Subject: Folding camera quadcopter for next season

Hello,

We sell camera aircraft under our own label through hobby chains and online. We need a folding GPS camera quadcopter for people who walk to the place they film. We expect to sell 60,000 a year. The chains reopen prices every year, so we need an ex-works price of 95 US dollars without the remote control, with room to come down 3% a year.

Folded, with its propellers on, it must fit a case pocket of 235 x 135 x 95 mm. Ready to fly it may weigh 700 g. It must hover for 35 minutes in still air on one charge. Full thrust must be at least 1.8 times the weight, and the structure must stand 40% more than full thrust in gusts.

The video is 4K and must stay level while the aircraft banks up to 30°. The user tilts the view from 30° above the horizon to straight down. The camera must clear flat ground at every angle. The aircraft must detect obstacles ahead at up to 20 m, and any laser in it must be class 1.

The battery is changed by hand, without tools, and charges from a USB-C plug. Video goes onto a microSD card that the user can take out. Broken propellers are our commonest return, so a user must be able to change one with a small screwdriver.

It flies in dry weather from 0 to 40 °C, from paths and short grass. The battery must pass UN 38.3, and its case must meet UL 94 V-0.

Please send us your proposal.

Regards,
Purchasing

## Design

**What 35 minutes of hover asks for**

I plan on 665 g, which leaves 35 g under the limit. Each rotor then carries 0.665 × 9.81 / 4 = 1.63 N. Propeller size decides the power. Four 190 mm discs need an ideal 31.6 W in hover. With 150 mm discs it would be 31.6 × 190 / 150 = 40 W, so I take the larger ones.

With losses and electronics I budget 64 W. That is 64 × 0.58 h = 37 Wh. Three 4,200 mAh lithium polymer cells in series hold 3 × 3.7 × 4.2 = 47 Wh and weigh 245 g. Two would hold 31 Wh, or 29 minutes at the same power. Three of 3,500 mAh would save 45 g and 6.6 mm of height, but with the blades I use they would hover for only about 33 minutes.

Full thrust is 3.2 N per rotor, 2.0 times the weight. With 40% for gusts, each arm is designed for 4.5 N.

**Two levels, so that the arms can pass**

The motors stand on a rectangle of 232 by 190 mm, a diagonal of 300 mm. Front and rear discs just touch in plan, so the front propellers run 36 mm higher.

Folding needs the two levels as well. Each arm is 85.7 mm from hinge to motor, and its pod adds 12 mm. Two folded arms in one line would take 2 × 97.7 = 195 mm, but the hinges are only 151 mm apart. I therefore put the front arms' joint plane at 51.8 mm above the ground and the rear arms' at 22.2 mm. The front arms fold 100° rearward, and the rear ones then fold 94° forward underneath.

Propellers with hinged blades would pack shorter. Rigid ones, turned by hand along the body, already fit the pocket and save eight blade hinges, so the price decides for rigid.

**A hinge that does not prise the body open**

An arm must snap open and stay on its stop. A clamping screw would depend on the user's care. Instead, a spring in the hinge barrel presses an acetal cam onto a notched PA6 seat. The spring has 1 mm wire, a mean diameter of 6.2 mm and 3.5 coils; pressed by 3.5 mm it gives about 37 N. On 45° flanks at a radius of 4.5 mm this is 37 × 4.5 = 0.17 N·m before friction.

That force must not act on the shells. It runs from the 12.4 mm head of a 3 mm steel pin to a clip under the seat, so each hinge is a closed unit. The upper and lower shells trap it, and the lower one keeps the seat from turning.

Thrust tips the arm about the edge of the pin's head. At 3.2 N the moment is 3.2 × (85.7 − 6.2) = 254 N·mm. The spring resists with 37 × 6.2 = 229 N·mm, and the weight of motor, propeller and arm supplies the rest. In a harder gust the arm rocks until its play in the hinge is taken up, at most about 1.2 mm at the motor. The structure must stand such a gust, not be free of play, so I accept that unless it disturbs the flight. To hold the arm down at 4.5 N would take 4.5 × 79.5 / 6.2 = 58 N of spring, or a wider head.

**Arms as closed boxes full of wire**

Each arm is a channel with a screwed cover, both in PA6-GF30 with 1.2 mm walls. A solid arm would be heavier and leave the wires outside. Under 4.5 N the cover alone would see about 10 MPa beside the hinge barrel, which is low for this material.

Three motor wires and a light lead run inside each arm. The front arms also carry an aerial lead. All pass the hinge spring on the side that slackens as the arm folds. The rear arm is the same moulding on both sides, which saves a mould.

**Standing clear of the ground**

The front pods are high, so they carry legs; two silicone feet support the tail. Fixed legs would stand in the way of the folding rear arms. Each leg therefore turns 90° on a cross pin, held by a 3.5 mm ball under about 22 N. The ball needs grease, because it can lock in its notch when dry.

**Motors and blades**

Hover takes about 0.017 N·m per rotor. Full thrust takes 0.017 × 3.2 / 1.63 = 0.033 N·m. An 1806 outrunner rated at 0.025 and 0.04 N·m peak covers both, full thrust for seconds only, without a gearbox. Its own ball bearings carry the thrust.

The propellers are moulded in PA6-GF30, with trailing edges 0.85 mm thick so that they fill reliably. Thinner edges would fly better; I estimate the loss at 2 minutes. Each hub sits on two flats under one M2 screw.

On equal posts a user could mix up clockwise and anticlockwise propellers, and a wrong one can flip the aircraft at take-off. The clockwise ones therefore sit on a 4.5 mm post with flats 3.9 mm apart, the others on a 5 mm post with flats 3.4 mm apart. A wrong hub stays at least 4.6 mm too high, and its screw ends 0.9 mm short of the thread. This takes two versions of the motor.

**A level picture at this price**

Three gimbal axes would steady yaw too, but need another motor, driver and frame. The aircraft can hold its own heading, so the price decides for roll and pitch only. Both motors drive directly. Even 15 g of camera 2 mm out of balance needs 0.3 mN·m, against the pitch motor's 3. For roll, 30 g at 5 mm needs 1.5 mN·m, against 4.

The camera's lead runs through a hollow pitch pivot and the hollow roll shaft, so it twists instead of swinging. A pin in a slot stops the pitch at 100° down and 70° up. Four silicone dampers carry the gimbal. I aim for 30 Hz, which would pass about a tenth of the rotors' 100 Hz.

**The battery is the aircraft's back**

A pack behind a door would need a second skin. Here the pack's own case closes the body and lifts out when two side latches are pinched. Its roof stands 6.6 mm above the hood and the tail, to make room for the cells. Each latch takes 4.5 N. The cells have 3.6 mm under foam to swell before they reach a screw head.

The case and its power key are of V-0 PC-ABS, the light guide of V-0 polycarbonate. Acetal latches can't pass, so they are of V-0 PA66. The lower half has a ramp beside each latch spring, which presses the spring to length at assembly. A spring with 1.5 N at rest would need a ramp 0.8 mm deep and leave 0.4 mm of wall, less than V-0 grades of PC-ABS are usually rated for. I take a shorter one with 0.7 N at rest; its ramp leaves 1.2 − 0.4 = 0.8 mm.

A six-pole, 30 A blade connector takes the 18 A of full throttle. The USB-C socket and charger are in the pack. Charging at 0.82 A takes at least 4.2 / 0.82 = 5.1 hours, which is slow.

**Heat and magnetism**

The 3 W video module presses through a soft pad onto an aluminium extrusion. Its seven fins stand in a window of the belly, in open air. The flight board lies behind side vents. The compass sits in the tail, 110 mm behind the battery connector.

**Moulds for 60,000 a year**

At this volume nearly all the plastic pieces are injection moulded, with draft and mostly 1.2 mm walls. The shells are PC-ABS, parted on a stepped seam that runs through both hinge levels. Springs are coiled, hinge pins cold headed and the heat sink sawn from extrusion. Motors, cells, camera, laser, satellite receiver and video module are bought.

**Closing it up, and opening it again**

The gimbal is wired and tested on the bench, then screwed to its mount in the open lower shell. Modules, nose and the four finished arms follow from above. The motor wires are soldered while the flight board is held above the rim. Eight screws from below close the body, and undoing them opens it for repair.

**Check against the brief**

- Price: not costed, so neither the 95 dollars nor the 3% a year is shown. Pieces, moulds and assembly must be costed before release. Two gimbal axes, rigid propellers and the shared rear arm serve it.
- Volume of 60,000: the processes suit it; moulding and assembly times are to be worked out.
- Folded size: met, about 209 × 118 × 90 mm for a pocket of 235 × 135 × 95, with the propellers turned along the body. Legs fold first, then front arms, then rear arms.
- Mass: 665 g by calculation, only 5% under 700, so the pieces must be weighed to confirm it.
- Hover of 35 minutes: not shown yet. By estimate, cells of 3,500 mAh in an aircraft of 620 g would give about 33 with the thick blade edges. Those of 4,200 mAh give 33 × 1.2 × (620 / 665)^1.5 = 35.6 minutes, too narrow a margin for an estimate. Hover time is to be measured; if it is below 35 minutes, the blades need thinner edges or the pack larger cells. They cost a taller pack and slower charging.
- Thrust: 2.0 times the weight by calculation; to be tested.
- Gust load: to be tested at 4.5 N. Stress in the arm covers is low, but the arms rock slightly above 3.2 N. If that disturbs the flight, the hinge needs a stronger spring or a wider pin head.
- Tilt: range met, 100° down and 70° up. With the view 30° above the horizon, the 100° lens also sees the front propellers. That calls for a narrower lens or a cropped picture, which the buyer has yet to choose. Bank: met, 35° each way. Steadiness: to be tested.
- 4K video: met by the bought camera and encoder.
- Ground clearance: met. The lowest point is the yoke's right end, more than 5 mm up at full roll. Short grass can reach it, so take-off from grass is unproven. The buyer must name a grass height; longer legs and feet have 5 mm of pocket to spare.
- Obstacles at 20 m, laser class 1: the bought sensor is rated for both; its range on dark surfaces in sunlight is to be tested.
- Battery change, USB-C, microSD and propeller change: met. A propeller of the wrong kind can't be screwed on.
- 0 to 40 °C: to be tested, the video module first. The vents and fin window are open, so it is for dry weather only.
- UL 94 V-0: V-0 grades are chosen, but it counts as met only once each is known to be rated so at its piece's thinnest wall. In the lower half that is 0.8 mm. The ratings are to be checked before the grades are ordered. The latches may slide less well than acetal ones, which is to be tested. UN 38.3: to be tested.

design.py (build123d, millimetres) builds the pieces and their assembly, and ends with product, the parts list, where each made piece names the folder of its shop programs. Its other words: bodies: what moves as one, the first standing still; joins: how the copies of a body hold; joints: a tree, each at 0 in the pose drawn; after: joints that move first; holds_by: the pair that keeps a setting, or hand, or load; stops: copies that meet at the end of a range; followers: pushed along until they touch; springs: their two ends; cables: drawn only; order: each copy with the way it comes from, and how far; show: about six seconds of the product at work; comes_out: pulls right out; yearly: how many are made in a year; spec: the ratings, loads, sizes and flows of such a product; drives: what moves each axis; tools: tool points with their payload; balances: it walks, flies, swims or balances. Part 1 of 3:

FILE: design.py
"""Folding GPS camera quadcopter. The nose points to -y; +x is the aircraft's left side."""
import functools
import math

from build123d import *


# Mouldings and their screws
WALL = 1.2
DRAFT = 0.75
PILOT, FILLED_PILOT = 1.35, 1.45  # for 1.7 thread-forming screws, in PC-ABS and in glass-filled nylon
SCREW_HOLE = 1.9
SCREW_WELL = 3.6  # room for a head
BOSS = 3.8
TUBE = 5.8  # boss round a screw well
LEAD_IN = 0.3

# Rotors and arms
ROTOR_X, ROTOR_Y = 116, 95
HINGE_X = 32.5
SWEEP = 13  # of an open arm, from square
FRONT_FOLD, REAR_FOLD = 100, 94  # a folded rear hub lies beside the folded front leg
ARM_L = (ROTOR_X - HINGE_X) / math.cos(math.radians(SWEEP))
HINGE_Y = ROTOR_Y - ARM_L * math.sin(math.radians(SWEEP))
FRONT_Z, REAR_Z = 51.8, 22.2  # of the seam between an arm and its cover
ARM_DOWN, ARM_UP = 6.4, 8.2  # from that seam
REAR_TIP_UP = 6.6
ARM_ROOT_W, ARM_TIP_W = 13.2, 12
ARM_LEAN = 12
BARREL_D = 14.6
CHEEK_GAP = 0.2
COVER_SCREWS, COVER_SEAT, COVER_SPIGOT = (19, 63), 2.2, 0.8
WIRE_NOTCH = (110, 222, 6.5)  # from, to in degrees, height
POD_D = 24
FRONT_POD, REAR_POD = (-8.1, 6.1), (-8.9, 0)  # bottom and top, from the seam
POD_FLOOR = 1.6
LENS_FROM, LENS_TO, LENS_TOP, LENS_BACK = 28, 54.5, -2.8, 1.5
LIGHT_L, LIGHT_W, LIGHT_T = 18, 6, 0.8
LIGHT_X = (LENS_FROM + LENS_TO) / 2
LIGHT_Z = -2.2
POD_LENS_H = 2.4
POD_SCREW_X, POD_SCREW_SEAT, POD_LIGHT_Z = 6.2, -0.8, 0.6
POD_LEAD = (-6.5, -6)

PIN_D, PIN_HEAD, PIN_TIP = 3, (12.4, 1), (4, 2.1)  # diameters and heights
CLIP_GROOVE, CLIP_D, CLIP_T = 2.3, 6, 0.6  # DIN 6799
CAM_BORE = 9.6
SEAT_TOP, SEAT_FOOT = -3.4, -ARM_DOWN - CHEEK_GAP
SEAT_KEY, SEAT_KEY_H, SEAT_PLAY = (8, 11.6, 2), 2.2, 0.04  # width, length and corner
SEAT_FLAT = 0.6  # depth of two flats on the seat's journal, which keep its gate mark off the arm's bore
CLIP_SEAT = SEAT_FOOT - 0.5
CAM_DEPTH, CAM_FLANK, RIDGE_R = 1.3, 45, 4.5
OPEN_LEAD, FOLDED_LEAD = 5, 3  # each notch lies at least so far beyond the arm's stop, and the cam presses the arm onto it
NOTCH_ANGLE = OPEN_LEAD + FRONT_FOLD + FOLDED_LEAD
CAM_RIDE, FOLDED_RIDE = (RIDGE_R * math.sin(math.radians(lead)) * math.tan(math.radians(CAM_FLANK)) for lead in (OPEN_LEAD, FOLDED_LEAD))
CAM_FACE = SEAT_TOP + CAM_RIDE + 0.1
CAM_KEY_L, CAM_KEY_W = 11.6, 2.4
HINGE_SPRING = dict(wire=1, outer=7.2, active_coils=3.5, free_length=11.4, fitted_length=7.9)
SPRING_Z = ARM_UP - WALL - HINGE_SPRING["fitted_length"]

# Motor 1806 and propeller
BELL_D, BELL_H = 23, 12.4
MOTOR_SINK = 3  # of the base in its pod
MOTOR_HOLES = [(0, 8), (0, -8), (-6, 0), (6, 0)]  # the 12 x 16 M2 cross of 1806 motors
MOTOR_SCREWS = MOTOR_HOLES[:3]  # the fourth hole lies over the leg or the lens's boss
MOTOR_H = MOTOR_SINK + 0.2 + BELL_H
CW_POST, CCW_POST, POST_H = (4.5, 3.9), (5, 3.4), 5.5  # diameter and flats; neither kind of hub goes down over the other's post
HUB_D, HUB_FOOT, HUB_EDGE, HUB_H = 14, 11.2, 6.8, 9.5
COLLAR = [(-3.5, 2.3), (4.3, 5.6), (4.4, HUB_EDGE + 0.6), (-3.7, HUB_EDGE + 0.6)]  # over a blade's root: y and z
PROP_ANGLE = 46
BLADE = [  # radius, leading edge y and z, trailing edge y and z, thickness
    (4.8, 2.6, 5.9, -2.4, 3.2, 2.4), (10, 5, 6.6, -3.8, 2.2, 2.2), (16, 6.6, 6.9, -8.8, 0.4, 2), (23, 7.7, 7.2, -13.2, -0.8, 1.8), (31, 8.4, 7.3, -12.9, -0.3, 1.7),
    (44, 8.8, 7.3, -10.8, 1.2, 1.6), (58, 8.2, 7.2, -8.6, 2.7, 1.4), (72, 6.9, 7.1, -6.4, 4, 1.3), (84, 5.4, 7, -4.6, 5.1, 1.2), (92, 4.2, 6.9, -3.3, 5.6, 1.15), (95, 3, 6.8, -2.2, 5.8, 1.1)]
BLADE_EDGE = 0.85  # across the round leading and trailing edges; the mould fills no thinner tail

# Leg: x outward from the motor's axis, y aft, z from the floor
LEG_TOP = FRONT_Z + FRONT_POD[0]
LEG_PIVOT = (4.6, 40.3)
LEG_FRONT, LEG_MID, LEG_BACK = -2.5, 3.2, 11.3
LEG_STEP, LEG_EDGE = 33, 0.35  # height of the step in its rear edge; chamfer of the edges
LEG_BLADE = [(4, 0, 0.5), (8.8, 0, 0.5), (9.9, LEG_TOP), (5.8, LEG_TOP), (5.8, 29.6, 0.5), (3.9, 28.4, 0.5)]
LEG_RIB = [(4.6, 14.5), (8, 14.5), (8, LEG_TOP), (0.6, LEG_TOP), (-0.8, 40, 3), (-0.8, 30.5, 1)]
RIB_W, LUG_W, LUG_R, LUG_PLAY = 6.4, 3.45, 3, 0.25
LEG_PIN_D, LEG_PIN_L = 2, 6
BALL_D, BALL_SINK = 3.5, 0.95  # the leg's detent; ball, bore and lug are greased at assembly (PTFE grease for plastics, NLGI 2)
BALL_R = LUG_R + BALL_D / 2 - BALL_SINK  # from the pivot
LEG_SPRING = dict(wire=0.65, outer=3.25, active_coils=9, free_length=11.6, fitted_length=9.4)
LEG_BORE_D = 3.44  # at its foot; it widens to the ball
BALL_SEAT = math.sqrt((BALL_D / 2) ** 2 - (LEG_SPRING["outer"] / 2 - LEG_SPRING["wire"]) ** 2)
LEG_SPRING_Z = LEG_PIVOT[1] - BALL_R - BALL_SEAT - LEG_SPRING["fitted_length"]

# Body. Plans give the left half, nose first: x, y and a corner's radius
SEAM_FRONT, SEAM_REAR = 52, 21
SEAM_STEP = (-19.3, -12.5)
TOP = 90  # above everything
TAIL_Y = 78
WAIST = [(23.45, -34), (23.45, 31, 60), (20, TAIL_Y, 6)]
BELLY = [(19, -68), (21.95, -65), (23.8, 0, 150), (23.8, 30, 150), (20.35, TAIL_Y + 0.35, 6)]
BELLY_Z, BELLY_BEVEL = 7.5, 3.5
NOSE_Y = -99.5
NOSE = [(24.7, NOSE_Y, 7), (24.95, -91), (32, -60), (32, -25)]
WING = [(45, NOSE_Y - 5), (45, -57.5), (29.8, -50.2, 7), (29.8, -37.5, 1), (21, -29.3)]  # the hood's rear edge
CHIN = [(24.7, NOSE_Y, 7), (25.8, -60)]
CHIN_Z, CHIN_BEVEL = 41, 2.4
CHIN_RECESS = [(18.2, CHIN_Z - 2), (13, 45.2, 1.5)]
BROW = [(22.8, NOSE_Y - 0.2, 9), (47, -50), (47, 10)]
BROW_Z, BROW_LEAN = 65, 34
SHOULDER = [(12, -97.8), (40.4, -85.8, 1.5), (40.4, -55.5, 2), (20, -45)]
SHOULDER_Z = 41.8
SHOULDER_TOP, SHOULDER_R = 63.2, 5  # of its front edge
SHOULDER_BEVEL = [(-100, 60.7), (-40, 64.6)]  # y and z of the lower edge
BRACKET = [(14, 32), (27.5, 46.5, 1), (28.2, 59, 2), (38.5, 64.5, 3), (40.4, 70, 5), (40.4, 86.5, 2), (20.5, 86.5, 3), (12, 74)]
BRACKET_Z, BRACKET_TOP, BRACKET_BEVEL = 11.4, 35, 2.4
BUTTRESS = [*BRACKET[:2], (28.3, 60.5), (27.6, 79), (14, 79)]  # the bracket's front stands higher, and runs out into its top
BUTTRESS_TOP = [(30, 38.4), (48, 38), (80, 34.6)]  # y and z
SLOT_MOUTH = [(24, 23), (26.2, REAR_Z + ARM_UP + CHEEK_GAP)]  # x and z of the bevel, where the rear slot opens through the buttress
HOOD = [  # y, crown, then x and z of: flank, cheek, crease, shoulder, edge
    (-102, 70.2, (14, 69.2), (22.3, 66.8), (25.2, 63.6), (33, 63.0), (43, 62.2)),
    (-88, 73.0, (14, 72.0), (22.6, 69.0), (25.8, 64.8), (33, 64.1), (43, 63.1)),
    (-73, 75.7, (14, 74.7), (22.6, 71.3), (26.9, 67.1), (33, 65.2), (43, 63.5)),
    (-58, 77.7, (14, 76.7), (22.5, 73.4), (27.5, 69.4), (33, 66.6), (43, 63.9)),
    (-43, 79.1, (14, 77.9), (22.5, 73.9), (27.5, 70.0), (33, 67.1), (43, 64.4)),
    (-28, 80.3, (14, 78.6), (22.5, 73.4), (27.5, 70.4), (33, 67.6), (43, 65.0))]
BACK = [  # y, crown, x and z of the bevel's upper edge, its slope
    (-62, 77.4, 16.6, 76.0, 0.48), (-33, 80.0, 16.4, 78.7, 0.52), (0, 81.8, 16.3, 80.6, 0.55), (44, 83.1, 15.9, 82.0, 0.5), (82, 82.3, 13.4, 81.5, 0.4)]
TAIL_BEVEL = ((67, 83), (TAIL_Y, 77.5))
VENT_Y, VENT_PITCH, VENTS, VENT_Z, VENT_H, VENT_W, VENT_LEAN = -2.6, 5, 8, 30.4, 5.8, 1.3, 12
VENT_PANEL = [(-5, 26.2, 1), (37, 26.2, 1), (35.4, 34.2, 1), (-6.6, 34.2, 1)]
SLOT_WALL_X, SLOT_WALL_Y = 23.2, -71.5
FRONT_STOP_Y, REAR_STOP_Y = -56, 61
SHELL_SCREWS = [(26.5, -88, SEAM_FRONT), (17, -24, 22), (8, 43, 22), (23, 82.8, SEAM_REAR)]  # x, y, joint face
SCREW_SEAT = 1.6
LIP_TABS = (2, 22)
BAY_W, BAY_Y, BAY_Z, BAY_MOUTH = 31, -84, 13, 34.6  # opening for the gimbal's mount, in the chin and in the belly's front

# Nose window
BEZEL_W, BEZEL_H, BEZEL_Z, BEZEL_Y, BEZEL_DEEP = 45, 14.6, 55.7, -101, 7
WINDOW_W, WINDOW_H, WINDOW_T = 41.8, 12.1, 1.2
EYES = [(-3.2, 0.6, 10.4), (5.2, 1.2, 3.2)]  # x, height over the middle, diameter
LASER_EAR_X = 17.5
TONGUE_Y = NOSE_Y + WALL + 0.3

# Battery and its well
PACK_FRONT, PACK_REAR = -58.3, 45.8
PACK_RISE = 6.6  # of the battery's roof over the hood and the tail
WELL_Z = 35.5
WELL_STEP_Y = -10
WELL_NARROW, WELL_WIDE = 18, 21.3
CAP_Z, SKIRT_Z = 68.4, 49.5
SKIRT = [(-62, CAP_Z), (-8.5, CAP_Z, 2), (-3.5, SKIRT_Z, 1.5), (PACK_REAR + 0.4, SKIRT_Z, 3), (PACK_REAR + 0.85, TOP), (-62, TOP)]
CAP = [(22.85, PACK_FRONT - 0.9, 1.5), (22.85, -31), (23.45, -29.5), (23.45, 31, 60), (22.25, PACK_REAR + 1.05, 1)]
WELD_Z = CAP_Z + 0.15
TUB_W, TUB_TABS = 35.7, (-7, 7)
CELL_W, CELL_L, CELL_T, CELL_Y = 32, 89, 12.2, -1.6
SHEET_T, FOAM_T = 0.25, 5.6  # over the cells, which may swell by a tenth before they meet anything hard
GUIDES, GUIDE_W, GUIDE_X = (-11.6, 11.6), 1.6, 20.4  # ribs on each side of a latch
LATCH_Y, LATCH_Z, LATCH_L, LATCH_H, LATCH_X = 18.5, 57.5, 16, 7.4, 24.8
LATCH_BACK, LATCH_TRAVEL = 19.1, 1.3
LEDGE_X, LEDGE_Z, LEDGE_L, HOOK_PLAY = 20.45, 47.5, 10, 0.5
LATCH_SPRING = dict(wire=0.45, outer=4.4, active_coils=2, free_length=6.1, fitted_length=5.85)  # 0.7 N at rest, 4.5 pressed
SPRING_RAMP = (0.4, 4.5, 6)  # in the tub's rim, deeper than the free spring stands out: depth, length, width
USB_X, USB_Y, USB_Z = 22.5, 4.8, 78.6  # of the mouth, 0.2 under the skin
USB_W, USB_H, USB_L, USB_DEEP = 8.94, 3.26, 7.3, 6.2  # USB Type-C receptacle, mid-mount
KEY_Y, KEY_W, KEY_L = -33.3, 12.4, 7.6
KEY_SEAT, KEY_TRAVEL, KEY_FLOAT = 84.6, 0.25, 0.3
SWITCH_W, SWITCH_H, SWITCH_BODY_H, SWITCH_BUTTON = 6, 3.1, 2.3, 3.5
LEVEL_Y, LEVEL_PITCH, LEVEL_W, LEVEL_L = -23.3, 7.7, 5, 1.2
GUIDE_Z = 85.4
PACK_BOARD_Z, PACK_BOARD_T = 78.6, 1
USB_TAB, USB_NOTCH = (21, 7.8), (USB_X - USB_L - 0.1, USB_W / 2 + 0.13)  # x and half width
PACK_BOARD = [(-15, -55, 1), (15, -55, 1), (15, USB_Y - USB_TAB[1], 1), (USB_TAB[0], USB_Y - USB_TAB[1], 1), (USB_TAB[0], USB_Y - USB_NOTCH[1], 0.5), (USB_NOTCH[0], USB_Y - USB_NOTCH[1], 0.5),
              (USB_NOTCH[0], USB_Y + USB_NOTCH[1], 0.5), (USB_TAB[0], USB_Y + USB_NOTCH[1], 0.5), (USB_TAB[0], USB_Y + USB_TAB[1], 1), (15, USB_Y + USB_TAB[1], 1), (15, 24, 1), (-15, 24, 1)]
PACK_SCREWS = [(s * 11.5, y) for y in (-40, 19.5) for s in (1, -1)]
PLUG_Y, PLUG_W, PLUG_L, POLES, POLE_PITCH = -51.5, 18, 6, 6, 2.5

# Boards and modules
BOARD_Z, BOARD_T = 25, 1.2
BOARD_W, BOARD_FROM, BOARD_TO = 41, -56.5, 38.5
BOARD_SCREWS = [(s * 17, y) for y in (-52.5, 34.5) for s in (1, -1)]
PHASE_X, PHASE_PITCH, PHASE_Y = 18.4, 3, (-42.5, 25)
SOCKET_H = 1.6  # Molex Pico-EZmate with its plug, which is pressed in from above; the wires leave it level
SOCKETS = {"light 1": (16.5, -31.5), "light 2": (-16.5, -31.5), "light 3": (9, 34.8), "light 4": (-9, 34.8), "compass": (0, 34.8),
           "roll": (6.5, -31.5), "pitch": (-6.5, -31.5), "satellite": (-6.5, -24.5), "laser": (6.5, -24.5)}
SOCKETS_BELOW = {"video": (0, -12), "flow": (0, 15), "lamp": (0, 34.8)}
PACK_PADS = {"B+": (-9.5, -52), "B-": (9.5, -52), "P+": (-4, -52), "P-": (4, -52), "B1": (12.8, -48), "B2": (-12.8, -48)}
LIGHT_PAD_X = 7
MODULE_Z, MODULE_T = 14.2, 1
VIDEO_Z, VIDEO_W, VIDEO_FROM, VIDEO_TO = 16.7, 26, -56, -13
VIDEO_SCREWS = [(s * 16.2, y) for y in (-46.3, -31) for s in (1, -1)]
VIDEO_SOCKET = (10, -16)
CARD_Y, CARD_TOP = -16.2, 23  # a microSD card, 15 x 11 x 1, stands flush with the belly
SPREADER_Z, SPREADER_T, SPREADER_W, SPREADER_FROM, SPREADER_TO = 12, 1.5, 26.4, -56, -19
FINS, FIN_PITCH, FIN_T = 7, 3.6, 1.1  # they stand in a window of the belly, in the open air
WINDOW_X = (FINS - 1) / 2 * FIN_PITCH + FIN_T / 2 + 0.2
PAD_T, PAD_GAP, PAD_CORNER = 1.25, 1, 2
BEAD_H = 1.8
FLOW_Y, FLOW_SCREW_X = 6, 8
LAMP_Y, LAMP_Z = 25, 12
FOOT_X, FOOT_Y, FOOT_HOLE = 9, 56, 4.5
GPS_Y, GPS_Z = -74, 66
GPS_SCREWS = [(s * 12.5, GPS_Y + d) for d in (-9, 9) for s in (1, -1)]
COMPASS_Y, COMPASS_Z, COMPASS_W = 59, 77.5, 12  # in the tail, 110 from the pack's leads and 45 over the rear motors' wires

# Gimbal
PITCH_Y, GIMBAL_Z = -93, 23
CAMERA_X, CAMERA_W, CAMERA_H, CAMERA_R = -1.5, 22.4, 18.2, 4.5
CAMERA_FACE, CAMERA_SEAM, CAMERA_BACK = 10, -4.5, -8
CAMERA_BOARD = -3.4
CAMERA_SCREWS = [(7, -5.6), (-7, 5.6)]
CAMERA_PAD = 8.8
EYE_X, OVAL_X, OVAL_L, OVAL_W = 5.1, 3, 12.2, 8.2
YOKE_BAR, YOKE_BACK = 14, 22.6
YOKE = [(-8.6, -8.5, 8.4), (3.4, -8.5, 8), (7.5, -6.8, 5), (YOKE_BACK, -6.8, 1.5), (YOKE_BACK, 7.8, 1.5), (7.5, 7.8, 5), (3.4, 8.5, 8), (-8.6, 8.5, 8.4)]
YOKE_LEFT, YOKE_RIGHT = (10.1, 17.2), (-13.1, -17.9)  # inner and outer face of each end
YOKE_CAP_T = 1.5
YOKE_SLOTS = (-8.5, -5.5, 2.5, 5.5)
PITCH_FLANGE = 15
PITCH_SCREWS = [(9.6, 3.4), (9.6, -2.6)]
STOP_R, STOP_D, STOP_L, PITCH_RANGE = 5, 1.5, 4, (-70, 100)  # a pin in the camera's side runs in a slot of the yoke
LEAD_BORE = 4  # of the roll shaft and the pitch pivot: the camera's plug, 3.2 x 1 from its end, passes them
ROLL_L, ROLL_D, ROLL_PCD = 7.6, 16, 10.6
ROLL_BASE_Y = PITCH_Y + YOKE_BACK + ROLL_L
BEARING_X = -13.9
BEARING_BORE, BEARING_D, BEARING_W, GLUE_PLAY = 5, 8, 2.5, 0.04  # bearing MR85
PIVOT_D, PIVOT_MOUTH, PIVOT_HEAD = BEARING_BORE - 0.03, 0.15, (5.9, 0.5)
MOUNT_Z, PLATE_Z = 43, 50.2
DAMPERS = [(s * x, y) for x, y in ((16.5, -89), (10, -74)) for s in (1, -1)]  # round the gimbal's centre of mass
DAMPER_NECK, DAMPER_BULB, DAMPER_WALL = 3.4, 8.2, 0.55  # 30 Shore A: the gimbal swings at 30 Hz, and gets a tenth of the rotors' 100 Hz
PLATE_SCREWS = [(s * 18, y) for y in (-80.5, -71.5) for s in (1, -1)]

CUT = Mode.SUBTRACT
KEEP = Mode.INTERSECT
FOOT_ON_PLANE = (Align.CENTER, Align.CENTER, Align.MIN)


def slope(degrees):
    return math.tan(math.radians(degrees))


def outline(corners, inset=0.0, z=0.0):
    """A closed outline through corners (x, y) or (x, y, radius), set in by inset."""
    spots = [Vector(c[0], c[1], z) for c in corners]
    count = len(spots)
    turn = math.copysign(1, sum(spots[i - 1].cross(spots[i]).Z for i in range(count)))
    bends = []
    for i, corner in enumerate(corners):
        come, go = (spots[i] - spots[i - 1]).normalized(), (spots[(i + 1) % count] - spots[i]).normalized()
        n0, n1 = (Vector(-v.Y, v.X) * turn for v in (come, go))
        tip = spots[i] + (n0 + n1) * (inset / (1 + n0.dot(n1)))
        if len(corner) < 3 or not corner[2]:
            bends.append([tip])
            continue
        convex = math.copysign(1, come.cross(go).Z) * turn
        radius = max(corner[2] - convex * inset, 0.2)
        centre = tip + (n0 + n1) * (convex * radius / (1 + n0.dot(n1)))
        bends.append([centre - n * (convex * radius) for n in (n0, (n0 + n1).normalized(), n1)])
    edges = []
    for bend, following in zip(bends, bends[1:] + bends[:1]):
        edges += [Edge.make_three_point_arc(*bend)] if len(bend) == 3 else []
        edges.append(Edge.make_line(bend[-1], following[0]))
    return Wire(edges)


def tiers(corners, levels, at=Plane.XY):
    """A solid through one outline at several levels (height, inset)."""
    return Solid.make_loft([at * outline(corners, inset, z) for z, inset in levels], ruled=True)


def prism(corners, z0, z1, draft=DRAFT, inset=0.0, at=Plane.XY):
    """The outline at z0, drawn in by the draft on its way to z1."""
    if not draft:
        return Solid.extrude(Face(at * outline(corners, inset, z0)), at.z_dir * (z1 - z0))
    return tiers(corners, [(z0, inset), (z1, inset + abs(z1 - z0) * slope(draft))], at)


def post(x, y, d, z0, z1, draft=DRAFT, at=Plane.XY):
    """A round boss or hole of diameter d at z0, drawn in by the draft on its way to z1."""
    base = Plane(at.from_local_coords((x, y, z0)), x_dir=at.x_dir, z_dir=at.z_dir * math.copysign(1, z1 - z0))
    high = abs(z1 - z0)
    return Solid.make_cone(d / 2, d / 2 - high * slope(draft), high, base) if draft else Solid.make_cylinder(d / 2, high, base)


def turned(profile):
    """A solid of revolution about z through corners (radius, z) or (radius, z, fillet)."""
    return Solid.revolve(Face(Plane.XZ * outline(profile)), 360, Axis.Z)


def lead_in(x, y, d, z, way, at=Plane.XY):
    """The chamfer at the mouth of a bore, which runs from z along way."""
    return post(x, y, d + 2 * LEAD_IN + 0.02, z - way * 0.01, z + way * (LEAD_IN + 0.1), 45, at)


def rect(x0, x1, y0, y1, r=0):
    return [(x0, y0, r), (x1, y0, r), (x1, y1, r), (x0, y1, r)]


def pad(x, y, w, h, r=0):
    return rect(x - w / 2, x + w / 2, y - h / 2, y + h / 2, r)


def flipped(corners):
    return [(-c[0], *c[1:]) for c in reversed(corners)]


def both(half):
    return half + flipped(half)


def pair(corners):
    return [corners, flipped(corners)]


def polar(r, degrees):
    return r * math.cos(math.radians(degrees)), r * math.sin(math.radians(degrees))


def keyed(d, flats, z0, z1, both_sides=True, at=Plane.XY):
    """A shaft or bore with one flat or two."""
    return post(0, 0, d, z0, z1, 0, at) & prism(rect(-d, d, -flats / 2 if both_sides else -d, flats / 2), z0, z1, 0, at=at)


# The arms in turn: front left, front right, rear left, rear right. Hand 1 folds toward its own +y
ARMS = [Location((HINGE_X, -HINGE_Y, FRONT_Z), -SWEEP), Location((-HINGE_X, -HINGE_Y, FRONT_Z), 180 + SWEEP),
        Location((HINGE_X, HINGE_Y, REAR_Z), SWEEP), Location((-HINGE_X, HINGE_Y, REAR_Z), 180 - SWEEP)]
HANDS = [1, -1, -1, 1]
FOLDS = [FRONT_FOLD] * 2 + [REAR_FOLD] * 2
SEATS = [arm * Rot(0, 0, hand * (NOTCH_ANGLE / 2 - OPEN_LEAD)) for arm, hand in zip(ARMS, HANDS)]


def spot(place, x, y, z):
    return [round(v, 3) for v in (place * Pos(x, y, z)).position]


def arm_width(x):
    return ARM_ROOT_W + (ARM_TIP_W - ARM_ROOT_W) * x / ARM_L


def folded_flank(k, y):
    """x of a folded left arm's inner flank."""
    splay = math.radians(90 + SWEEP - FOLDS[k])
    along = abs(y - ARMS[k].position.Y)
    return HINGE_X + along * math.tan(splay) - arm_width(along) / 2 / math.cos(splay)


# ---------------------------------------------------------------- the body's skin

@functools.cache
def hood_roof(inset):
    sections = []
    for y, crown, *spots in HOOD:
        flank, cheek, crease, shoulder, edge = [Vector(x - inset * k, y, z - inset * 1.05) for (x, z), k in zip(spots, (0.2, 0.55, 0.55, 0.2, 0))]
        other = lambda v: Vector(-v.X, v.Y, v.Z)
        foot = Vector(edge.X, y, 45)
        sections.append(Wire([
            Edge.make_spline([other(crease), other(cheek), other(flank), Vector(0, y, crown - inset * 1.02), flank, cheek, crease], parameters=[0, 6, 15, 29, 43, 52, 58]),
            Edge.make_spline([crease, shoulder, edge], parameters=[0, 7, 17]), Edge.make_line(edge, foot), Edge.make_line(foot, other(foot)),
            Edge.make_line(other(foot), other(edge)), Edge.make_spline([other(edge), other(shoulder), other(crease)], parameters=[0, 10, 17])]))
    return Solid.make_loft(sections)


@functools.cache
def back_roof(inset):
    sections = []
    for y, crown, x, z, fall in BACK:
        x, z = x - inset * 0.3, z - inset
        spots = [(x, y, z), (28, y, z - (28 - x) * fall), (28, y, 15), (-28, y, 15), (-28, y, z - (28 - x) * fall), (-x, y, z)]
        sections.append(Wire([Edge.make_spline([spots[-1], (0, y, crown - inset), spots[0]]), *(Edge.make_line(a, b) for a, b in zip(spots, spots[1:]))]))
    return Solid.make_loft(sections)


def under_seam():
    """All that lies below the seam between the two shells."""
    return prism([(-140, -20), (130, -20), (130, SEAM_REAR), (SEAM_STEP[1], SEAM_REAR, 3), (SEAM_STEP[0], SEAM_FRONT, 3), (-140, SEAM_FRONT)], -80, 80, 0, at=Plane.YZ)


def shoulder(inset):
    """The left one, above the seam: rounded in front and bevelled at its side."""
    (x0, y0), (x, y, r) = SHOULDER[:2]
    along = Vector(x - x0, y - y0).normalized()
    face = Plane((x, y, 0), x_dir=(-along.Y, along.X), z_dir=along)
    lean = (SHOULDER_TOP - SEAM_FRONT) * slope(DRAFT)
    with BuildPart() as form:
        add(prism([(x0, y0 - 5), (x, y - 5), (x, -45), (x0, -45)], SEAM_FRONT - bool(inset), 82, inset=inset))
        add(prism([(-lean, 2 * SEAM_FRONT - SHOULDER_TOP), (60, 2 * SEAM_FRONT - SHOULDER_TOP), (60, SHOULDER_TOP + 60 * slope(15)), (lean, SHOULDER_TOP, SHOULDER_R)], -40, 25, 0, inset, face), mode=KEEP)
        add(Solid.make_loft([Plane.XZ * outline([(x + 4, z - 3), (x + 4, z + 15), (x - 20, z + 15)], -inset, -y) for y, z in SHOULDER_BEVEL], ruled=True), mode=CUT)
    return form.part


@functools.cache
def hood(inset):
    low = SEAM_FRONT - bool(inset)
    lean = slope(BROW_LEAN)
    side = shoulder(inset)
    with BuildPart() as form:
        add(prism(both(NOSE), low, 82, inset=inset))
        add(tiers(both(BROW), [(50, inset * 1.2 - (BROW_Z - 50) * lean), (83, inset * 1.2 + (83 - BROW_Z) * lean)]), mode=KEEP)
        add([side, side.mirror(Plane.YZ)])
        add(prism(both(WING), low - 1, 83, inset=inset), mode=KEEP)
        add(hood_roof(inset), mode=KEEP)
    return form.part


@functools.cache
def waist(inset):
    (y0, z0), (y1, z1) = TAIL_BEVEL
    with BuildPart() as form:
        add(prism(both(WAIST), SEAM_REAR - bool(inset), TOP, inset=inset))
        add(prism([(2 * y0 - y1, 2 * z0 - z1), (2 * y1 - y0, 2 * z1 - z0), (2 * y1 - y0, TOP + 5), (2 * y0 - y1, TOP + 5)], -30, 30, 0, -inset, Plane.YZ), mode=CUT)
        add(back_roof(inset), mode=KEEP)
    return form.part


@functools.cache
def upper_brackets(inset):
    low, edge = SEAM_REAR - bool(inset), BRACKET_TOP - BRACKET_BEVEL
    with BuildPart() as form:
        add(tiers(BUTTRESS, [(low, inset), (BRACKET_TOP - 0.3 - 0.4 * inset, inset + 0.18), (BRACKET_TOP + 3.7 - inset, 3.3 + 0.45 * inset)]))
        add(prism([(30, 0), *BUTTRESS_TOP, (80, 0)], 0, 50, 0, inset, Plane.YZ), mode=KEEP)
        add(tiers([(14, 51.4), *BRACKET[3:]], [(low, inset), (edge - 0.4 * inset, inset + 0.16), (BRACKET_TOP - inset, BRACKET_BEVEL + 0.4 * inset)]))
    return [form.part, form.part.mirror(Plane.YZ)]


def slot_mouths(profile):
    return [prism(side, -40, -48, 0, at=Plane.XZ) for side in pair(profile)]


def bowl(plan, rim, bottom, bevel, inset):
    """A form of the lower shell: drafted from its rim down to a bevelled floor."""
    lean = (rim - bottom - bevel) * slope(DRAFT)
    return tiers(plan, [(rim + bool(inset), inset), (bottom + bevel + 0.4 * inset, inset + lean), (bottom + inset, bevel + lean + 0.4 * inset)])


def slot_plans(front):
    """Where an arm swings; the edge along the open arm's flank is its stop."""
    place, side, end = (ARMS[0], -1, -26) if front else (ARMS[2], 1, 47.7)
    flank = [spot(place, x, side * arm_width(x) / 2, 0)[:2] for x in (-6, 22)]
    return pair([*flank, (flank[1][0], end), (18, end), (18, flank[0][1] - side * 6)])


def upper_slot_walls(inset=0.0):
    """The body's sides go on inside the arms' slots, drafted the other way."""
    return [prism(rect(-SLOT_WALL_X, SLOT_WALL_X, SLOT_WALL_Y, -22), SEAM_FRONT - 3, TOP, -DRAFT, inset),
            prism(both(WAIST), SEAM_REAR - 3, BRACKET_TOP + 5, -DRAFT, inset - 0.05)]


def upper_slots():
    front_wall, rear_wall = upper_slot_walls()
    return [*(prism(plan, SEAM_FRONT, FRONT_Z + ARM_UP + CHEEK_GAP) - front_wall for plan in slot_plans(True)),
            *(prism(plan, SEAM_REAR, REAR_Z + ARM_UP + CHEEK_GAP) - rear_wall for plan in slot_plans(False)),
            *slot_mouths([(SLOT_MOUTH[0][0] - 0.05, SEAM_REAR), *SLOT_MOUTH, (35, SLOT_MOUTH[1][1]), (35, SEAM_REAR)]),
            *(prism(plan, SEAM_REAR, REAR_Z + WIRE_NOTCH[2] + 0.5, 3) for plan in pair(rect(16.8, 24, HINGE_Y - 4.5, HINGE_Y + 2.5))),  # wire ways
            prism(rect(-BEZEL_W / 2 - 0.2, BEZEL_W / 2 + 0.2, NOSE_Y - 4, BEZEL_Y + BEZEL_DEEP + 0.3), SEAM_FRONT, BEZEL_Z + BEZEL_H / 2 + 0.05, 0.6)]


def well(grow=0.0):
    front, rear = PACK_FRONT - 0.2, PACK_REAR + 0.2
    return [prism(rect(-WELL_NARROW, WELL_NARROW, front + 0.05, 0, 1.5), WELL_Z - grow, SEAM_FRONT + 3, -0.6, -grow),
            prism(both([(WELL_WIDE, WELL_STEP_Y, 1), (WELL_WIDE, 30), (WELL_WIDE - 1.1, rear, 1)]), WELL_Z - grow, TOP, -0.6, -grow),
            prism(rect(-WELL_WIDE - 0.1, WELL_WIDE + 0.1, front - 0.15, -6, 1), SEAM_FRONT + WALL - grow, CAP_Z + 1, -0.6, -grow),
            prism(rect(-22.4, 22.4, front - 0.3, -26, 1), CAP_Z - grow, TOP, -0.6, -grow)]


def well_tub(wall):
    """Outside of the well's narrow front, which hangs into the lower shell."""
    return prism(rect(-WELL_NARROW, WELL_NARROW, PACK_FRONT - 0.2, 0, 1.5), WELL_Z - wall, SEAM_FRONT + 0.7, -0.6, -wall)


@functools.cache
def upper_rooms(wall):
    """The hollows of the upper shell: hood, waist with tail, and the two brackets."""
    front_wall, rear_wall = upper_slot_walls(WALL - wall)
    with BuildPart() as front:
        add(front_wall, mode=Mode.ADD)
        add(prism(rect(-SLOT_WALL_X, SLOT_WALL_X, SLOT_WALL_Y - 5, PACK_FRONT - 0.4), SEAM_FRONT - 4, TOP + 1, inset=wall), mode=CUT)
    with BuildPart() as rear:
        add(waist(wall))
        add(prism(rect(-30, 30, WELL_STEP_Y, PACK_REAR + 0.2), WELL_Z - wall, TOP, -0.6, -wall), mode=CUT)
        add(prism(rect(-30, 30, -40, 0), SEAM_FRONT + WALL - wall, TOP, 0), mode=CUT)
        add(well_tub(wall), mode=CUT)
    return [hood(wall) - front.part, rear.part, *(room - rear_wall for room in upper_brackets(wall))]


def latch_windows():
    """Openings in the well's floor, through which the core forms the ledges."""
    return [prism(plan, WELL_Z - 2, LEDGE_Z) for plan in pair(rect(LEDGE_X - 1.6, WELL_WIDE + 0.35, LATCH_Y - LEDGE_L / 2 - 0.5, LATCH_Y + LEDGE_L / 2 + 0.5))]


def side_vents(side):
    x = WAIST[0][0] - (VENT_Z - SEAM_REAR) * slope(DRAFT)
    lean = VENT_H / 2 * slope(VENT_LEAN)
    slots = [[(y + lean, VENT_Z - VENT_H / 2, 0.4), (y + lean + VENT_W, VENT_Z - VENT_H / 2, 0.4), (y - lean + VENT_W, VENT_Z + VENT_H / 2, 0.4), (y - lean, VENT_Z + VENT_H / 2, 0.4)]
             for y in (VENT_Y + k * VENT_PITCH for k in range(VENTS))]
    return [prism(VENT_PANEL, side * (x - 0.25), side * 30, 0, at=Plane.YZ), *(prism(s, side * (x - 2), side * 29, 0, at=Plane.YZ) for s in slots)]


def stop_plans(k, y, root, gap):
    """Ribs on which the folded arms come to rest."""
    return pair([(root, y - 0.8), (folded_flank(k, y - 0.8) - gap, y - 0.8), (folded_flank(k, y + 0.8) - gap, y + 0.8), (root, y + 0.8)])


def well_guides():
    """The tub's ribs run between these, so that the pack is guided where it is pulled."""
    return [plan for y in GUIDES for plan in pair(pad(GUIDE_X + 0.1, LATCH_Y + y + math.copysign(GUIDE_W / 2 + WALL / 2 - 0.07, y), 3, WALL))]


def shell_screws():
    return [(s * x, y, z) for x, y, z in SHELL_SCREWS for s in (1, -1)]


@functools.cache
def make_upper_shell():
    nose_room, *rooms = upper_rooms(WALL)
    cheeks = [(arm.position.X, arm.position.Y, arm.position.Z + ARM_UP + PIN_HEAD[1] + 0.03) for arm in ARMS]
    with BuildPart() as nose:  # the hood's hollow, less what stands in it
        add(nose_room)
        add([post(x, y, 4.8, z, 75, -DRAFT) for x, y, z in shell_screws()[:2]], mode=CUT)
        add([post(x, y, 8, z, 75, -DRAFT) for x, y, z in cheeks[:2]], mode=CUT)
        add([prism(pad(x, y + 2, 1, 44), z + 0.1, 75, -DRAFT) for x, y, z in cheeks[:2]], mode=CUT)
        add([post(x, y, BOSS, GPS_Z, 80, -DRAFT) for x, y in GPS_SCREWS], mode=CUT)
        add([prism(rect(x - 0.5, x + 0.5, TONGUE_Y + 1.2, TONGUE_Y + 5), BEZEL_Z + BEZEL_H / 2 + 0.1, 78, -DRAFT) for x in (-8, 8)], mode=CUT)
    with BuildPart() as shell:
        add(waist(0))
        add(prism(SKIRT, -30, 30, 0, at=Plane.YZ), mode=CUT)
        add(under_seam(), mode=CUT)
        add([hood(0), well_tub(WALL), *upper_brackets(0)])
        add([nose.part, *rooms], mode=CUT)
        add(upper_slots(), mode=CUT)
        for cutter in well():
            add(cutter, mode=CUT)
        add(latch_windows(), mode=CUT)
        add([prism(plan, LEDGE_Z, SKIRT_Z, 0) for plan in pair(rect(LEDGE_X, WELL_WIDE + 0.8, LATCH_Y - LEDGE_L / 2, LATCH_Y + LEDGE_L / 2))])
        add(prism(pad(0, PLUG_Y, PLUG_W + 0.8, PLUG_L + 0.8, 0.8), WELL_Z - 2, WELL_Z + 1, 0), mode=CUT)
        add([post(x, y, BOSS, z, WELL_Z - 0.5, -DRAFT) for x, y, z in shell_screws()[2:6]])
        add([post(x, y, 5.2, z, BRACKET_TOP, -DRAFT) & form for (x, y, z), form in zip(shell_screws()[6:], upper_brackets(WALL / 2))])
        add([post(x, y, 8, z, BRACKET_TOP - 0.8, -DRAFT) for x, y, z in cheeks[2:]])
        add([prism(plan, SEAM_REAR, BRACKET_TOP + 4, -DRAFT) & form for plan, form in zip(stop_plans(2, REAR_STOP_Y, 20.8, 0.02), upper_brackets(WALL / 2))])
        add([prism(pad(s * 5, COMPASS_Y, 1, COMPASS_W), COMPASS_Z, 82.2, -DRAFT) for s in (1, -1)])
        add([tiers(plan, [(WELL_Z - 0.5, -0.14), (SKIRT_Z - 1, 0), (SKIRT_Z - 0.2, LEAD_IN)]) for plan in well_guides()])
        add([post(x, y, PILOT, z - 1, z + 8, 0) for x, y, z in shell_screws()], mode=CUT)
        add([post(x, y, PILOT, GPS_Z - 1, GPS_Z + 4.7, 0) for x, y in GPS_SCREWS], mode=CUT)
        add([post(x, y, PIN_TIP[0] + SEAT_PLAY, z - 1, z + PIN_TIP[1] + 0.15, 0) + lead_in(x, y, PIN_TIP[0], z, 1) for x, y, z in cheeks], mode=CUT)
        for panel, *slots in (side_vents(1), side_vents(-1)):
            add(panel, mode=CUT)
            add(slots, mode=CUT)
    return shell.part


def lower_slot_walls(inset=0.0):
    return [prism(both(BELLY), SEAM_FRONT + 2, CHIN_Z, -DRAFT, inset - 0.05), prism(both(WAIST), SEAM_REAR + 2, BELLY_Z, -DRAFT, inset - 0.05)]


def lower_slots():
    front_wall, rear_wall = lower_slot_walls()
    sill = REAR_Z - ARM_DOWN - CHEEK_GAP
    return [*(prism(plan, SEAM_FRONT, FRONT_Z - ARM_DOWN - CHEEK_GAP) - front_wall for plan in slot_plans(True)),
            *(prism(plan, SEAM_REAR, sill) - rear_wall for plan in slot_plans(False)),
            *slot_mouths([(SLOT_MOUTH[0][0] - 0.05, SEAM_REAR), (SLOT_MOUTH[0][0] + 0.05, sill), (35, sill), (35, SEAM_REAR)]),
            prism(rect(-BEZEL_W / 2 - 0.2, BEZEL_W / 2 + 0.2, NOSE_Y - 4, BEZEL_Y + BEZEL_DEEP + 0.3), SEAM_FRONT, BEZEL_Z - BEZEL_H / 2 - 0.05)]


def chin_recess(grow=0.0):
    return prism(both(CHIN_RECESS), -NOSE_Y + 3, -NOSE_Y - 0.9 - grow, 0, -grow, Plane.XZ)


@functools.cache
def lower_rooms(wall):
    front_wall, rear_wall = lower_slot_walls(WALL - wall)
    with BuildPart() as front:
        add(bowl(both(CHIN), SEAM_FRONT, CHIN_Z, CHIN_BEVEL, wall))
        add(bowl(both(SHOULDER), SEAM_FRONT, SHOULDER_Z, 1.5, wall))
        add([front_wall, chin_recess(wall)], mode=CUT)
        add(prism(rect(-21.6, 21.6, -74, -60), SEAM_FRONT + 1, CHIN_Z + wall, inset=wall))
        add(bowl(both(BELLY), SEAM_FRONT, BELLY_Z, BELLY_BEVEL, wall))
    return [front.part, *(bowl(plan, SEAM_REAR, BRACKET_Z, 0.8, wall) - rear_wall for plan in pair(BRACKET))]


def gimbal_bay():
    y = BELLY[0][1]
    return prism(both([(BAY_W / 2, BAY_Y, 2), (BAY_W / 2, y - 0.6), (BAY_MOUTH / 2, y - 0.6), (BAY_MOUTH / 2, y + 4)]), CHIN_Z + 2, BAY_Z)


def shell_screw_wells():
    return [post(x, y, SCREW_WELL, z - SCREW_SEAT, floor - 1, -0.6) for (x, y, z), floor in zip(shell_screws(), [CHIN_Z] * 2 + [BELLY_Z] * 4 + [BRACKET_Z] * 2)]


def belly_openings():
    low, high = BELLY_Z - 1, BELLY_Z + WALL + 0.1
    return [prism(rect(-WINDOW_X, WINDOW_X, SPREADER_FROM - 0.2, SPREADER_TO + 0.2), low, high, 0), *(post(x, y, 6, CHIN_Z - 1, CHIN_Z + WALL + 0.1, 0) for x, y in DAMPERS[:2]),
            prism(pad(0, CARD_Y, 12.5, 1.8, 0.6), low, high, 0), post(0, FLOW_Y, 7, low, high, 0),
            prism(pad(0, LAMP_Y, 14.1, 5.1, 2), low, high, 0), *(post(s * FOOT_X, FOOT_Y, FOOT_HOLE, low, high, 0) for s in (1, -1))]

@functools.cache
def make_lower_shell():
    floor = BELLY_Z + WALL
    key = pad(0, 0, *SEAT_KEY)
    cheeks = [bowl(both(SHOULDER), SEAM_FRONT, SHOULDER_Z, 1.5, WALL / 2)] * 2 + [bowl(plan, SEAM_REAR, BRACKET_Z, 0.8, WALL / 2) for plan in pair(BRACKET)]
    module_screws = [(x, y, VIDEO_Z) for x, y in VIDEO_SCREWS] + [(s * FLOW_SCREW_X, FLOW_Y, MODULE_Z) for s in (1, -1)]
    with BuildPart() as skin:
        add([bowl(both(BELLY), SEAM_FRONT, BELLY_Z, BELLY_BEVEL, 0), bowl(both(CHIN), SEAM_FRONT, CHIN_Z, CHIN_BEVEL, 0), bowl(both(SHOULDER), SEAM_FRONT, SHOULDER_Z, 1.5, 0)])
        add(under_seam(), mode=KEEP)
        add([bowl(plan, SEAM_REAR, BRACKET_Z, 0.8, 0) for plan in pair(BRACKET)])
    with BuildPart() as shell:
        add(skin.part)
        add([*lower_rooms(WALL), chin_recess()], mode=CUT)
        add(lower_slots(), mode=CUT)
        add(gimbal_bay(), mode=CUT)
        add([post(x, y, TUBE, z, z - 16, -DRAFT) & skin.part for x, y, z in shell_screws()[:2] + shell_screws()[6:]])
        add([post(x, y, TUBE, z, floor - 0.5, -DRAFT) for x, y, z in shell_screws()[2:6]])
        add([prism(key, SEAT_FOOT, SEAT_FOOT - 5, -DRAFT, -WALL - 0.2).moved(seat) & cheek for seat, cheek in zip(SEATS, cheeks)])
        add([prism(plan, SEAM_FRONT, SHOULDER_Z + 0.6, -DRAFT) for plan in stop_plans(0, FRONT_STOP_Y, 21.8, 0.02)])
        add([post(x, y, BOSS - 0.2, BOARD_Z, floor - 0.3, -1.2) for x, y in BOARD_SCREWS])
        add([post(x, y, BOSS - 0.1, z, floor - 0.5, -1.5) for x, y, z in module_screws])
        add([prism(plan, SPREADER_Z, floor - 0.5, -DRAFT) for plan in pair(rect(WINDOW_X + 0.1, WINDOW_X + 1.1, SPREADER_FROM, SPREADER_TO))])
        add([post(x, y, BOSS, PLATE_Z, CHIN_Z + 0.6, -DRAFT) for x, y in PLATE_SCREWS])
        add([prism(pad(s * 8.6, LAMP_Y, 1.2, 6), LAMP_Z, floor - 0.5, -DRAFT) for s in (1.05, -1.05)])
        add([prism(rect(x - 0.5, x + 0.5, TONGUE_Y + 1.2, TONGUE_Y + 6), BEZEL_Z - BEZEL_H / 2 - 0.1, CHIN_Z + 0.9, -DRAFT) for x in (-8, 8)])
        add([prism(plan, SEAM_REAR + 1.5, floor + 2.2, -DRAFT) for y in LIP_TABS for plan in pair(rect(20.7, 22.1, y - 0.5, y + 0.5))])  # they locate the upper shell
        add([prism(plan, SEAM_REAR - 0.2, floor + 2.8, -DRAFT) for y in LIP_TABS for plan in pair(rect(21.5, 22.5, y - 0.45, y + 0.45))])
        add([prism(key, SEAT_FOOT - SEAT_KEY_H, -ARM_DOWN, 0, -SEAT_PLAY / 2).moved(seat) for seat in SEATS], mode=CUT)
        add(shell_screw_wells(), mode=CUT)
        add([post(x, y, SCREW_HOLE, z + 1, z - 3, 0) for x, y, z in shell_screws()], mode=CUT)
        add([post(x, y, PILOT, z + 1, z - deep, 0) for spots, z, deep in ((BOARD_SCREWS, BOARD_Z, 5.5), (PLATE_SCREWS, PLATE_Z, 5.5)) for x, y in spots], mode=CUT)
        add([post(x, y, PILOT, z + 1, z - 4.7, 0) for x, y, z in module_screws], mode=CUT)
        add(belly_openings(), mode=CUT)
    return shell.part


# ---------------------------------------------------------------- nose window; z points forward from the bezel's face

def make_nose_bezel():
    tongue = BEZEL_Y - TONGUE_Y
    with BuildPart() as bezel:
        add(tiers(pad(0, 0, BEZEL_W, BEZEL_H, 2.4), [(-BEZEL_DEEP, 0.04), (tongue - 1.1, 0), (-0.6, 0.05), (0, 0.6)]))
        add(prism(pad(0, 0, 26, BEZEL_H + 3, 1), tongue - 1.1, tongue, 0))  # trapped behind both shells
        add(prism(pad(0, 0, BEZEL_W, BEZEL_H, 2.4), -BEZEL_DEEP, -WINDOW_T - WALL, inset=WALL), mode=CUT)
        add([post(s * LASER_EAR_X, 0, BOSS, -BEZEL_DEEP + 0.4, -WINDOW_T - 0.5, -DRAFT) for s in (1, -1)])
        add(prism(pad(0, 0, WINDOW_W + 0.1, WINDOW_H + 0.1, 1.7), -WINDOW_T, 1, 0), mode=CUT)
        add([post(x, y, d + 0.2, -4, 1, 0) for x, y, d in EYES], mode=CUT)
        add([post(s * LASER_EAR_X, 0, PILOT, -BEZEL_DEEP - 1, -WINDOW_T - 0.9, 0) for s in (1, -1)], mode=CUT)
    return bezel.part


def make_nose_window():
    with BuildPart() as window:
        with BuildSketch():
            RectangleRounded(WINDOW_W, WINDOW_H, 1.65)
            for x, y, d in EYES:
                rim = max(0, y + d / 2 + 1.15 - WINDOW_H / 2)  # a wider rim over the large eye
                with Locations((x, y - rim / 2)):
                    Circle((d - rim) / 2, mode=CUT)
        extrude(amount=-WINDOW_T)
    return window.part


def make_laser_module():
    ear = -BEZEL_DEEP + 0.4
    (x, y, d), (x2, y2, d2) = EYES
    with BuildPart() as laser:
        add(prism(pad(0, 0, 42, 9, 1), ear, ear - 1, 0))
        add(prism(pad(0, 0, 24, 11, 1), -3.2, -13.5, 0))
        add([post(x, y, d - 0.6, -4, -2.4, 0), post(x2, y2, d2 - 0.4, -4, -1.6, 0)])
        add(turned([(0, -2.5), (4.1, -2.5), (4.1, -1.9), (2.4, -0.7, 6), (0, -0.7)]).moved(Pos(x, y)))
        add([post(s * LASER_EAR_X, 0, SCREW_HOLE, 0, -10, 0) for s in (1, -1)], mode=CUT)
    return laser.part


# ---------------------------------------------------------------- arms; x runs from the hinge to the motor, z from the seam

def beam(x0, x1, height, inset=0.0):
    """One half of an arm's beam, above the seam or below it; height gives it at root and tip."""
    sections = []
    for x in (x0, x1):
        high, half = height[0] + (height[1] - height[0]) * x / ARM_L, arm_width(x) / 2
        past = -math.copysign(inset * 2, high)
        wide, narrow = half + abs(past) * slope(ARM_LEAN), half - abs(high) * slope(ARM_LEAN)
        sections.append(Plane.YZ * outline([(-wide, past), (wide, past), (narrow, high, 0.9), (-narrow, high, 0.9)], inset, x))
    return Solid.make_loft(sections, ruled=True)


def arm_hollows(front):
    """What is open upward in an arm: channel, cam bore, keyways, motor seat and wire way."""
    top = (FRONT_POD if front else REAR_POD)[1]
    ends = [post(0, 0, BARREL_D, 2, -10, -DRAFT), post(ARM_L, 0, POD_D - 0.1, 2, -10, -DRAFT)]
    way = prism(rect(ARM_L - POD_D / 2 - 3, ARM_L - 8, -2.6, 2.6), top - MOTOR_SINK, top + 1, -DRAFT)
    return [beam(2, ARM_L - 6, (-ARM_DOWN, -ARM_DOWN), WALL).cut(*ends), post(0, 0, CAM_BORE, -ARM_DOWN - 0.5, 1, -0.55),
            prism(pad(0, 0, CAM_KEY_W + 0.04, CAM_KEY_L + 0.1), -ARM_DOWN - 0.5, 1, -0.55), post(ARM_L, 0, POD_D - 2 * WALL - 0.4, top - MOTOR_SINK, top + 1, -DRAFT), way]


def pod_hollow(front):
    bottom, top = FRONT_POD if front else REAR_POD
    return post(ARM_L, 0, POD_D - 2 * WALL - 0.3, bottom, top - MOTOR_SINK - POD_FLOOR)


def cover_screw_wells():
    return [post(x, 0, SCREW_WELL, -COVER_SEAT, -ARM_DOWN - 1, -0.6) for x in COVER_SCREWS]


def arm_body(front):
    bottom, top = FRONT_POD if front else REAR_POD
    neck = [(ARM_L - 26, 5), (ARM_L - 12.6, 6.05, 7), (ARM_L - 6.3, 10.1), (ARM_L, 4)]
    r, under = POD_D / 2, 0.05 - ARM_DOWN
    blend = [(r - 1, under + 0.4), (r + 2.5, under + 0.4), (r + 2.5, under), (r, under - 0.15, 1.3), (r - 0.35, under - 1.65), (r - 1, under - 1.65)]
    with BuildPart() as arm:
        add(beam(0, ARM_L - 4, (-ARM_DOWN, -ARM_DOWN)))
        add(post(0, 0, BARREL_D, 0, -ARM_DOWN))
        add(post(ARM_L, 0, POD_D, 0, bottom, 1.5))
        add(prism(neck + [(c[0], -c[1], *c[2:]) for c in reversed(neck)], 0, -ARM_DOWN + 0.1, ARM_LEAN - 3))
        add(turned(blend).moved(Pos(ARM_L, 0)) & prism(rect(ARM_L - 16, ARM_L - 8, -4.2, 4.2), 0, bottom, 2))
        if top:
            add(post(ARM_L, 0, POD_D, 0, top))
        for hollow in [*arm_hollows(front), pod_hollow(front)]:
            add(hollow, mode=CUT)
        add([post(x, 0, TUBE - 0.4, 0, -ARM_DOWN + 0.6, -DRAFT) for x in COVER_SCREWS])
        add(cover_screw_wells(), mode=CUT)
        add([post(x, 0, SCREW_HOLE, 1, -3, 0) + post(x, 0, BOSS - 0.2 + SEAT_PLAY, 1, -COVER_SPIGOT, 0) for x in COVER_SCREWS], mode=CUT)
        add([post(ARM_L + x, y, 2.2, top, top - 6, 0) for x, y in MOTOR_SCREWS], mode=CUT)
        add(post(ARM_L, 0, 4.2, top, top - 6, 0), mode=CUT)
    return arm.part


def lens_notch(inset=0.0):
    return prism(rect(LENS_FROM, LENS_TO, -9, LENS_BACK, 0.8), -ARM_DOWN - 1, LENS_TOP - inset, 4, inset)


def lug_holes():
    """The hole for the leg's grooved pin, and the ball's notches for the open and the folded leg."""
    x, z = ARM_L + LEG_PIVOT[0], LEG_PIVOT[1] - FRONT_Z
    return [post(*centre, d, -LEG_MID + LUG_W, -LEG_MID - 30, 0, Plane.XZ) for centre, d in (((x, z), LEG_PIN_D - 0.02), ((x, z - BALL_R), BALL_D), ((x - BALL_R, z), BALL_D))]


@functools.cache
def make_front_arm_left():
    bottom, top = FRONT_POD
    x, z = ARM_L + LEG_PIVOT[0], LEG_PIVOT[1] - FRONT_Z
    floor, wall = top - MOTOR_SINK - 0.5, ARM_L + POD_D / 2 - WALL - 0.1
    with BuildPart() as arm:
        add(arm_body(True))
        add(lens_notch(), mode=CUT)
        add(prism(pad(LIGHT_X, LENS_BACK + 0.9, LIGHT_L - 4, WALL), LIGHT_Z, -ARM_DOWN + 0.9, -DRAFT))  # carries the light board
        add(prism(rect(ARM_L - 14, ARM_L - 4, LEG_MID - RIB_W / 2 - 0.5, LEG_MID + RIB_W / 2 + 0.5), bottom - 1, -ARM_DOWN - 0.2), mode=CUT)  # for the folded leg
        with BuildPart(mode=Mode.PRIVATE) as lug:
            add(prism(rect(x - LUG_R - 1, wall - 0.1, LEG_MID - LUG_W / 2 + 0.05, LEG_MID + LUG_W / 2 - 0.05), z - LUG_R, floor, -0.55))
            add(prism([(x - LUG_R, z - LUG_R, LUG_R - 0.03), (x + LUG_R, z - LUG_R, LUG_R - 0.03), (x + LUG_R + 0.07, bottom), (wall + 1, bottom), (wall + 1, top), (x - LUG_R - 0.2, top)], -10, 10, 0, at=Plane.XZ), mode=KEEP)
            add(lug_holes(), mode=CUT)
        add(lug.part)
        add(prism(pad(x, 0, WALL, POD_D - 4), z + 5.8, floor, -0.55))  # braces the lug above the leg's swing
        add(prism(rect(x + 0.1, wall + 0.2, LEG_FRONT + 0.1, LEG_FRONT + 0.1 + WALL), bottom, floor, -0.55))  # seat for the leg's front edge
    return arm.part


def make_front_arm_right():
    return mirror(make_front_arm_left(), Plane.XZ)


@functools.cache
def make_rear_arm():
    seat = REAR_POD[0] + POD_LIGHT_Z
    with BuildPart() as arm:
        add(arm_body(False))
        add(post(ARM_L + POD_LEAD[0], POD_LEAD[1], 2.6, 0, -6, 0), mode=CUT)  # for the light's lead
        add(post(ARM_L + POD_SCREW_X, 0, BOSS, seat, -MOTOR_SINK - 0.5, -DRAFT))
        add(post(ARM_L + POD_SCREW_X, 0, FILLED_PILOT, seat - 1, seat + 4.2, 0), mode=CUT)
    return arm.part


def cover_room(front, wall=WALL):
    a0, a1, high = WIRE_NOTCH
    with BuildPart() as room:
        add(beam(0, ARM_L - 4, (ARM_UP, ARM_UP if front else REAR_TIP_UP), wall))
        add(post(0, 0, BARREL_D - 2 * wall, -1, ARM_UP - wall))
        add(prism([polar(4, a0), polar(10, a0), polar(11, a0 + 42), polar(11, a1 - 42), polar(10, a1), polar(4, a1)], -1, high))
    return room.part


def arm_cover(front):
    tip, r = ARM_UP if front else REAR_TIP_UP, (BOSS - 0.2) / 2
    flare = [(ARM_L - 16, 5), (ARM_L - 10.7, 7.2), (ARM_L - 7, 5)]  # toward the pod
    with BuildPart() as cover:
        add(beam(0, ARM_L - 6, (ARM_UP, tip)))
        add(post(0, 0, BARREL_D, 0, ARM_UP))
        add(prism(flare + [(x, -y) for x, y in reversed(flare)], 0, tip - 1.5, ARM_LEAN + 6))
        add(post(ARM_L, 0, POD_D + 0.15, 0, 10, -2), mode=CUT)
        add(cover_room(front), mode=CUT)
        add([post(x, 0, 2 * r, 0, ARM_UP + (tip - ARM_UP) * x / ARM_L - 0.6, -DRAFT) for x in COVER_SCREWS])
        add([turned([(0, 0), (r, 0), (r, LEAD_IN - COVER_SPIGOT), (r - LEAD_IN, -COVER_SPIGOT), (0, -COVER_SPIGOT)]).moved(Pos(x, 0)) for x in COVER_SCREWS])  # they locate it in the arm
        add(post(0, 0, 5, ARM_UP - 0.5, ARM_UP - WALL - 2.2))  # lengthens the bearing and centres the spring
        add([post(x, 0, FILLED_PILOT, -1, 5.3, 0) for x in COVER_SCREWS], mode=CUT)
        add(post(0, 0, PIN_D + 0.1, 0, 12, 0) + lead_in(0, 0, PIN_D + 0.1, ARM_UP, -1), mode=CUT)
    return cover.part


@functools.cache
def make_front_cover_left():
    return arm_cover(True)


def make_front_cover_right():
    return mirror(make_front_cover_left(), Plane.XZ)


@functools.cache
def make_rear_cover_right():
    return arm_cover(False)


def make_rear_cover_left():
    return mirror(make_rear_cover_right(), Plane.XZ)


@functools.cache
def make_arm_lens_left():
    with BuildPart() as lens:
        add(beam(0, ARM_L - 4, (-ARM_DOWN, -ARM_DOWN)))
        add(lens_notch(0.07), mode=KEEP)
        add(beam(2, ARM_L - 6, (-ARM_DOWN, -ARM_DOWN), WALL), mode=CUT)
    return lens.part


def make_arm_lens_right():
    return mirror(make_arm_lens_left(), Plane.XZ)


def pod_screw_well():
    return post(POD_SCREW_X, 0, SCREW_WELL, POD_SCREW_SEAT, -POD_LENS_H - 1, -0.6)


def make_pod_lens():
    seat, rim, half = (POD_D - 2 * WALL - 0.3) / 2 - 0.2, POD_D / 2 - 0.7, TUBE / 2
    with BuildPart() as lens:
        add(turned([(0, -POD_LENS_H), (rim - 1.9, -POD_LENS_H, 2), (rim, -0.6), (rim, 0), (seat, 0), (seat - 0.03, 1.5), (seat - 1.1, 1.5), (seat - 1.1, -0.4), (rim - 2.7, WALL - POD_LENS_H), (0, WALL - POD_LENS_H)]))
        add([prism(pad(0, s * (LIGHT_L / 2 - 0.5), 4, 1.2), POD_LIGHT_Z, WALL - POD_LENS_H - 0.1, 0) for s in (1, -1)])  # rests for the light board
        add(prism([(POD_SCREW_X - half, -half, half - 0.1), (seat - 0.8, -half), (seat - 0.8, half), (POD_SCREW_X - half, half, half - 0.1)], POD_LIGHT_Z, WALL - POD_LENS_H - 0.1, 0))
        add([pod_screw_well(), post(POD_SCREW_X, 0, SCREW_HOLE, 2, -2, 0)], mode=CUT)
    return lens.part


def make_lamp_lens():
    with BuildPart() as lens:
        add(prism(pad(0, 0, 14, 5, 1.95), 0, -WALL, 0))
        add(prism(pad(0, 0, 16, 8, 1.5), 0, 1, 0))
    return lens.part
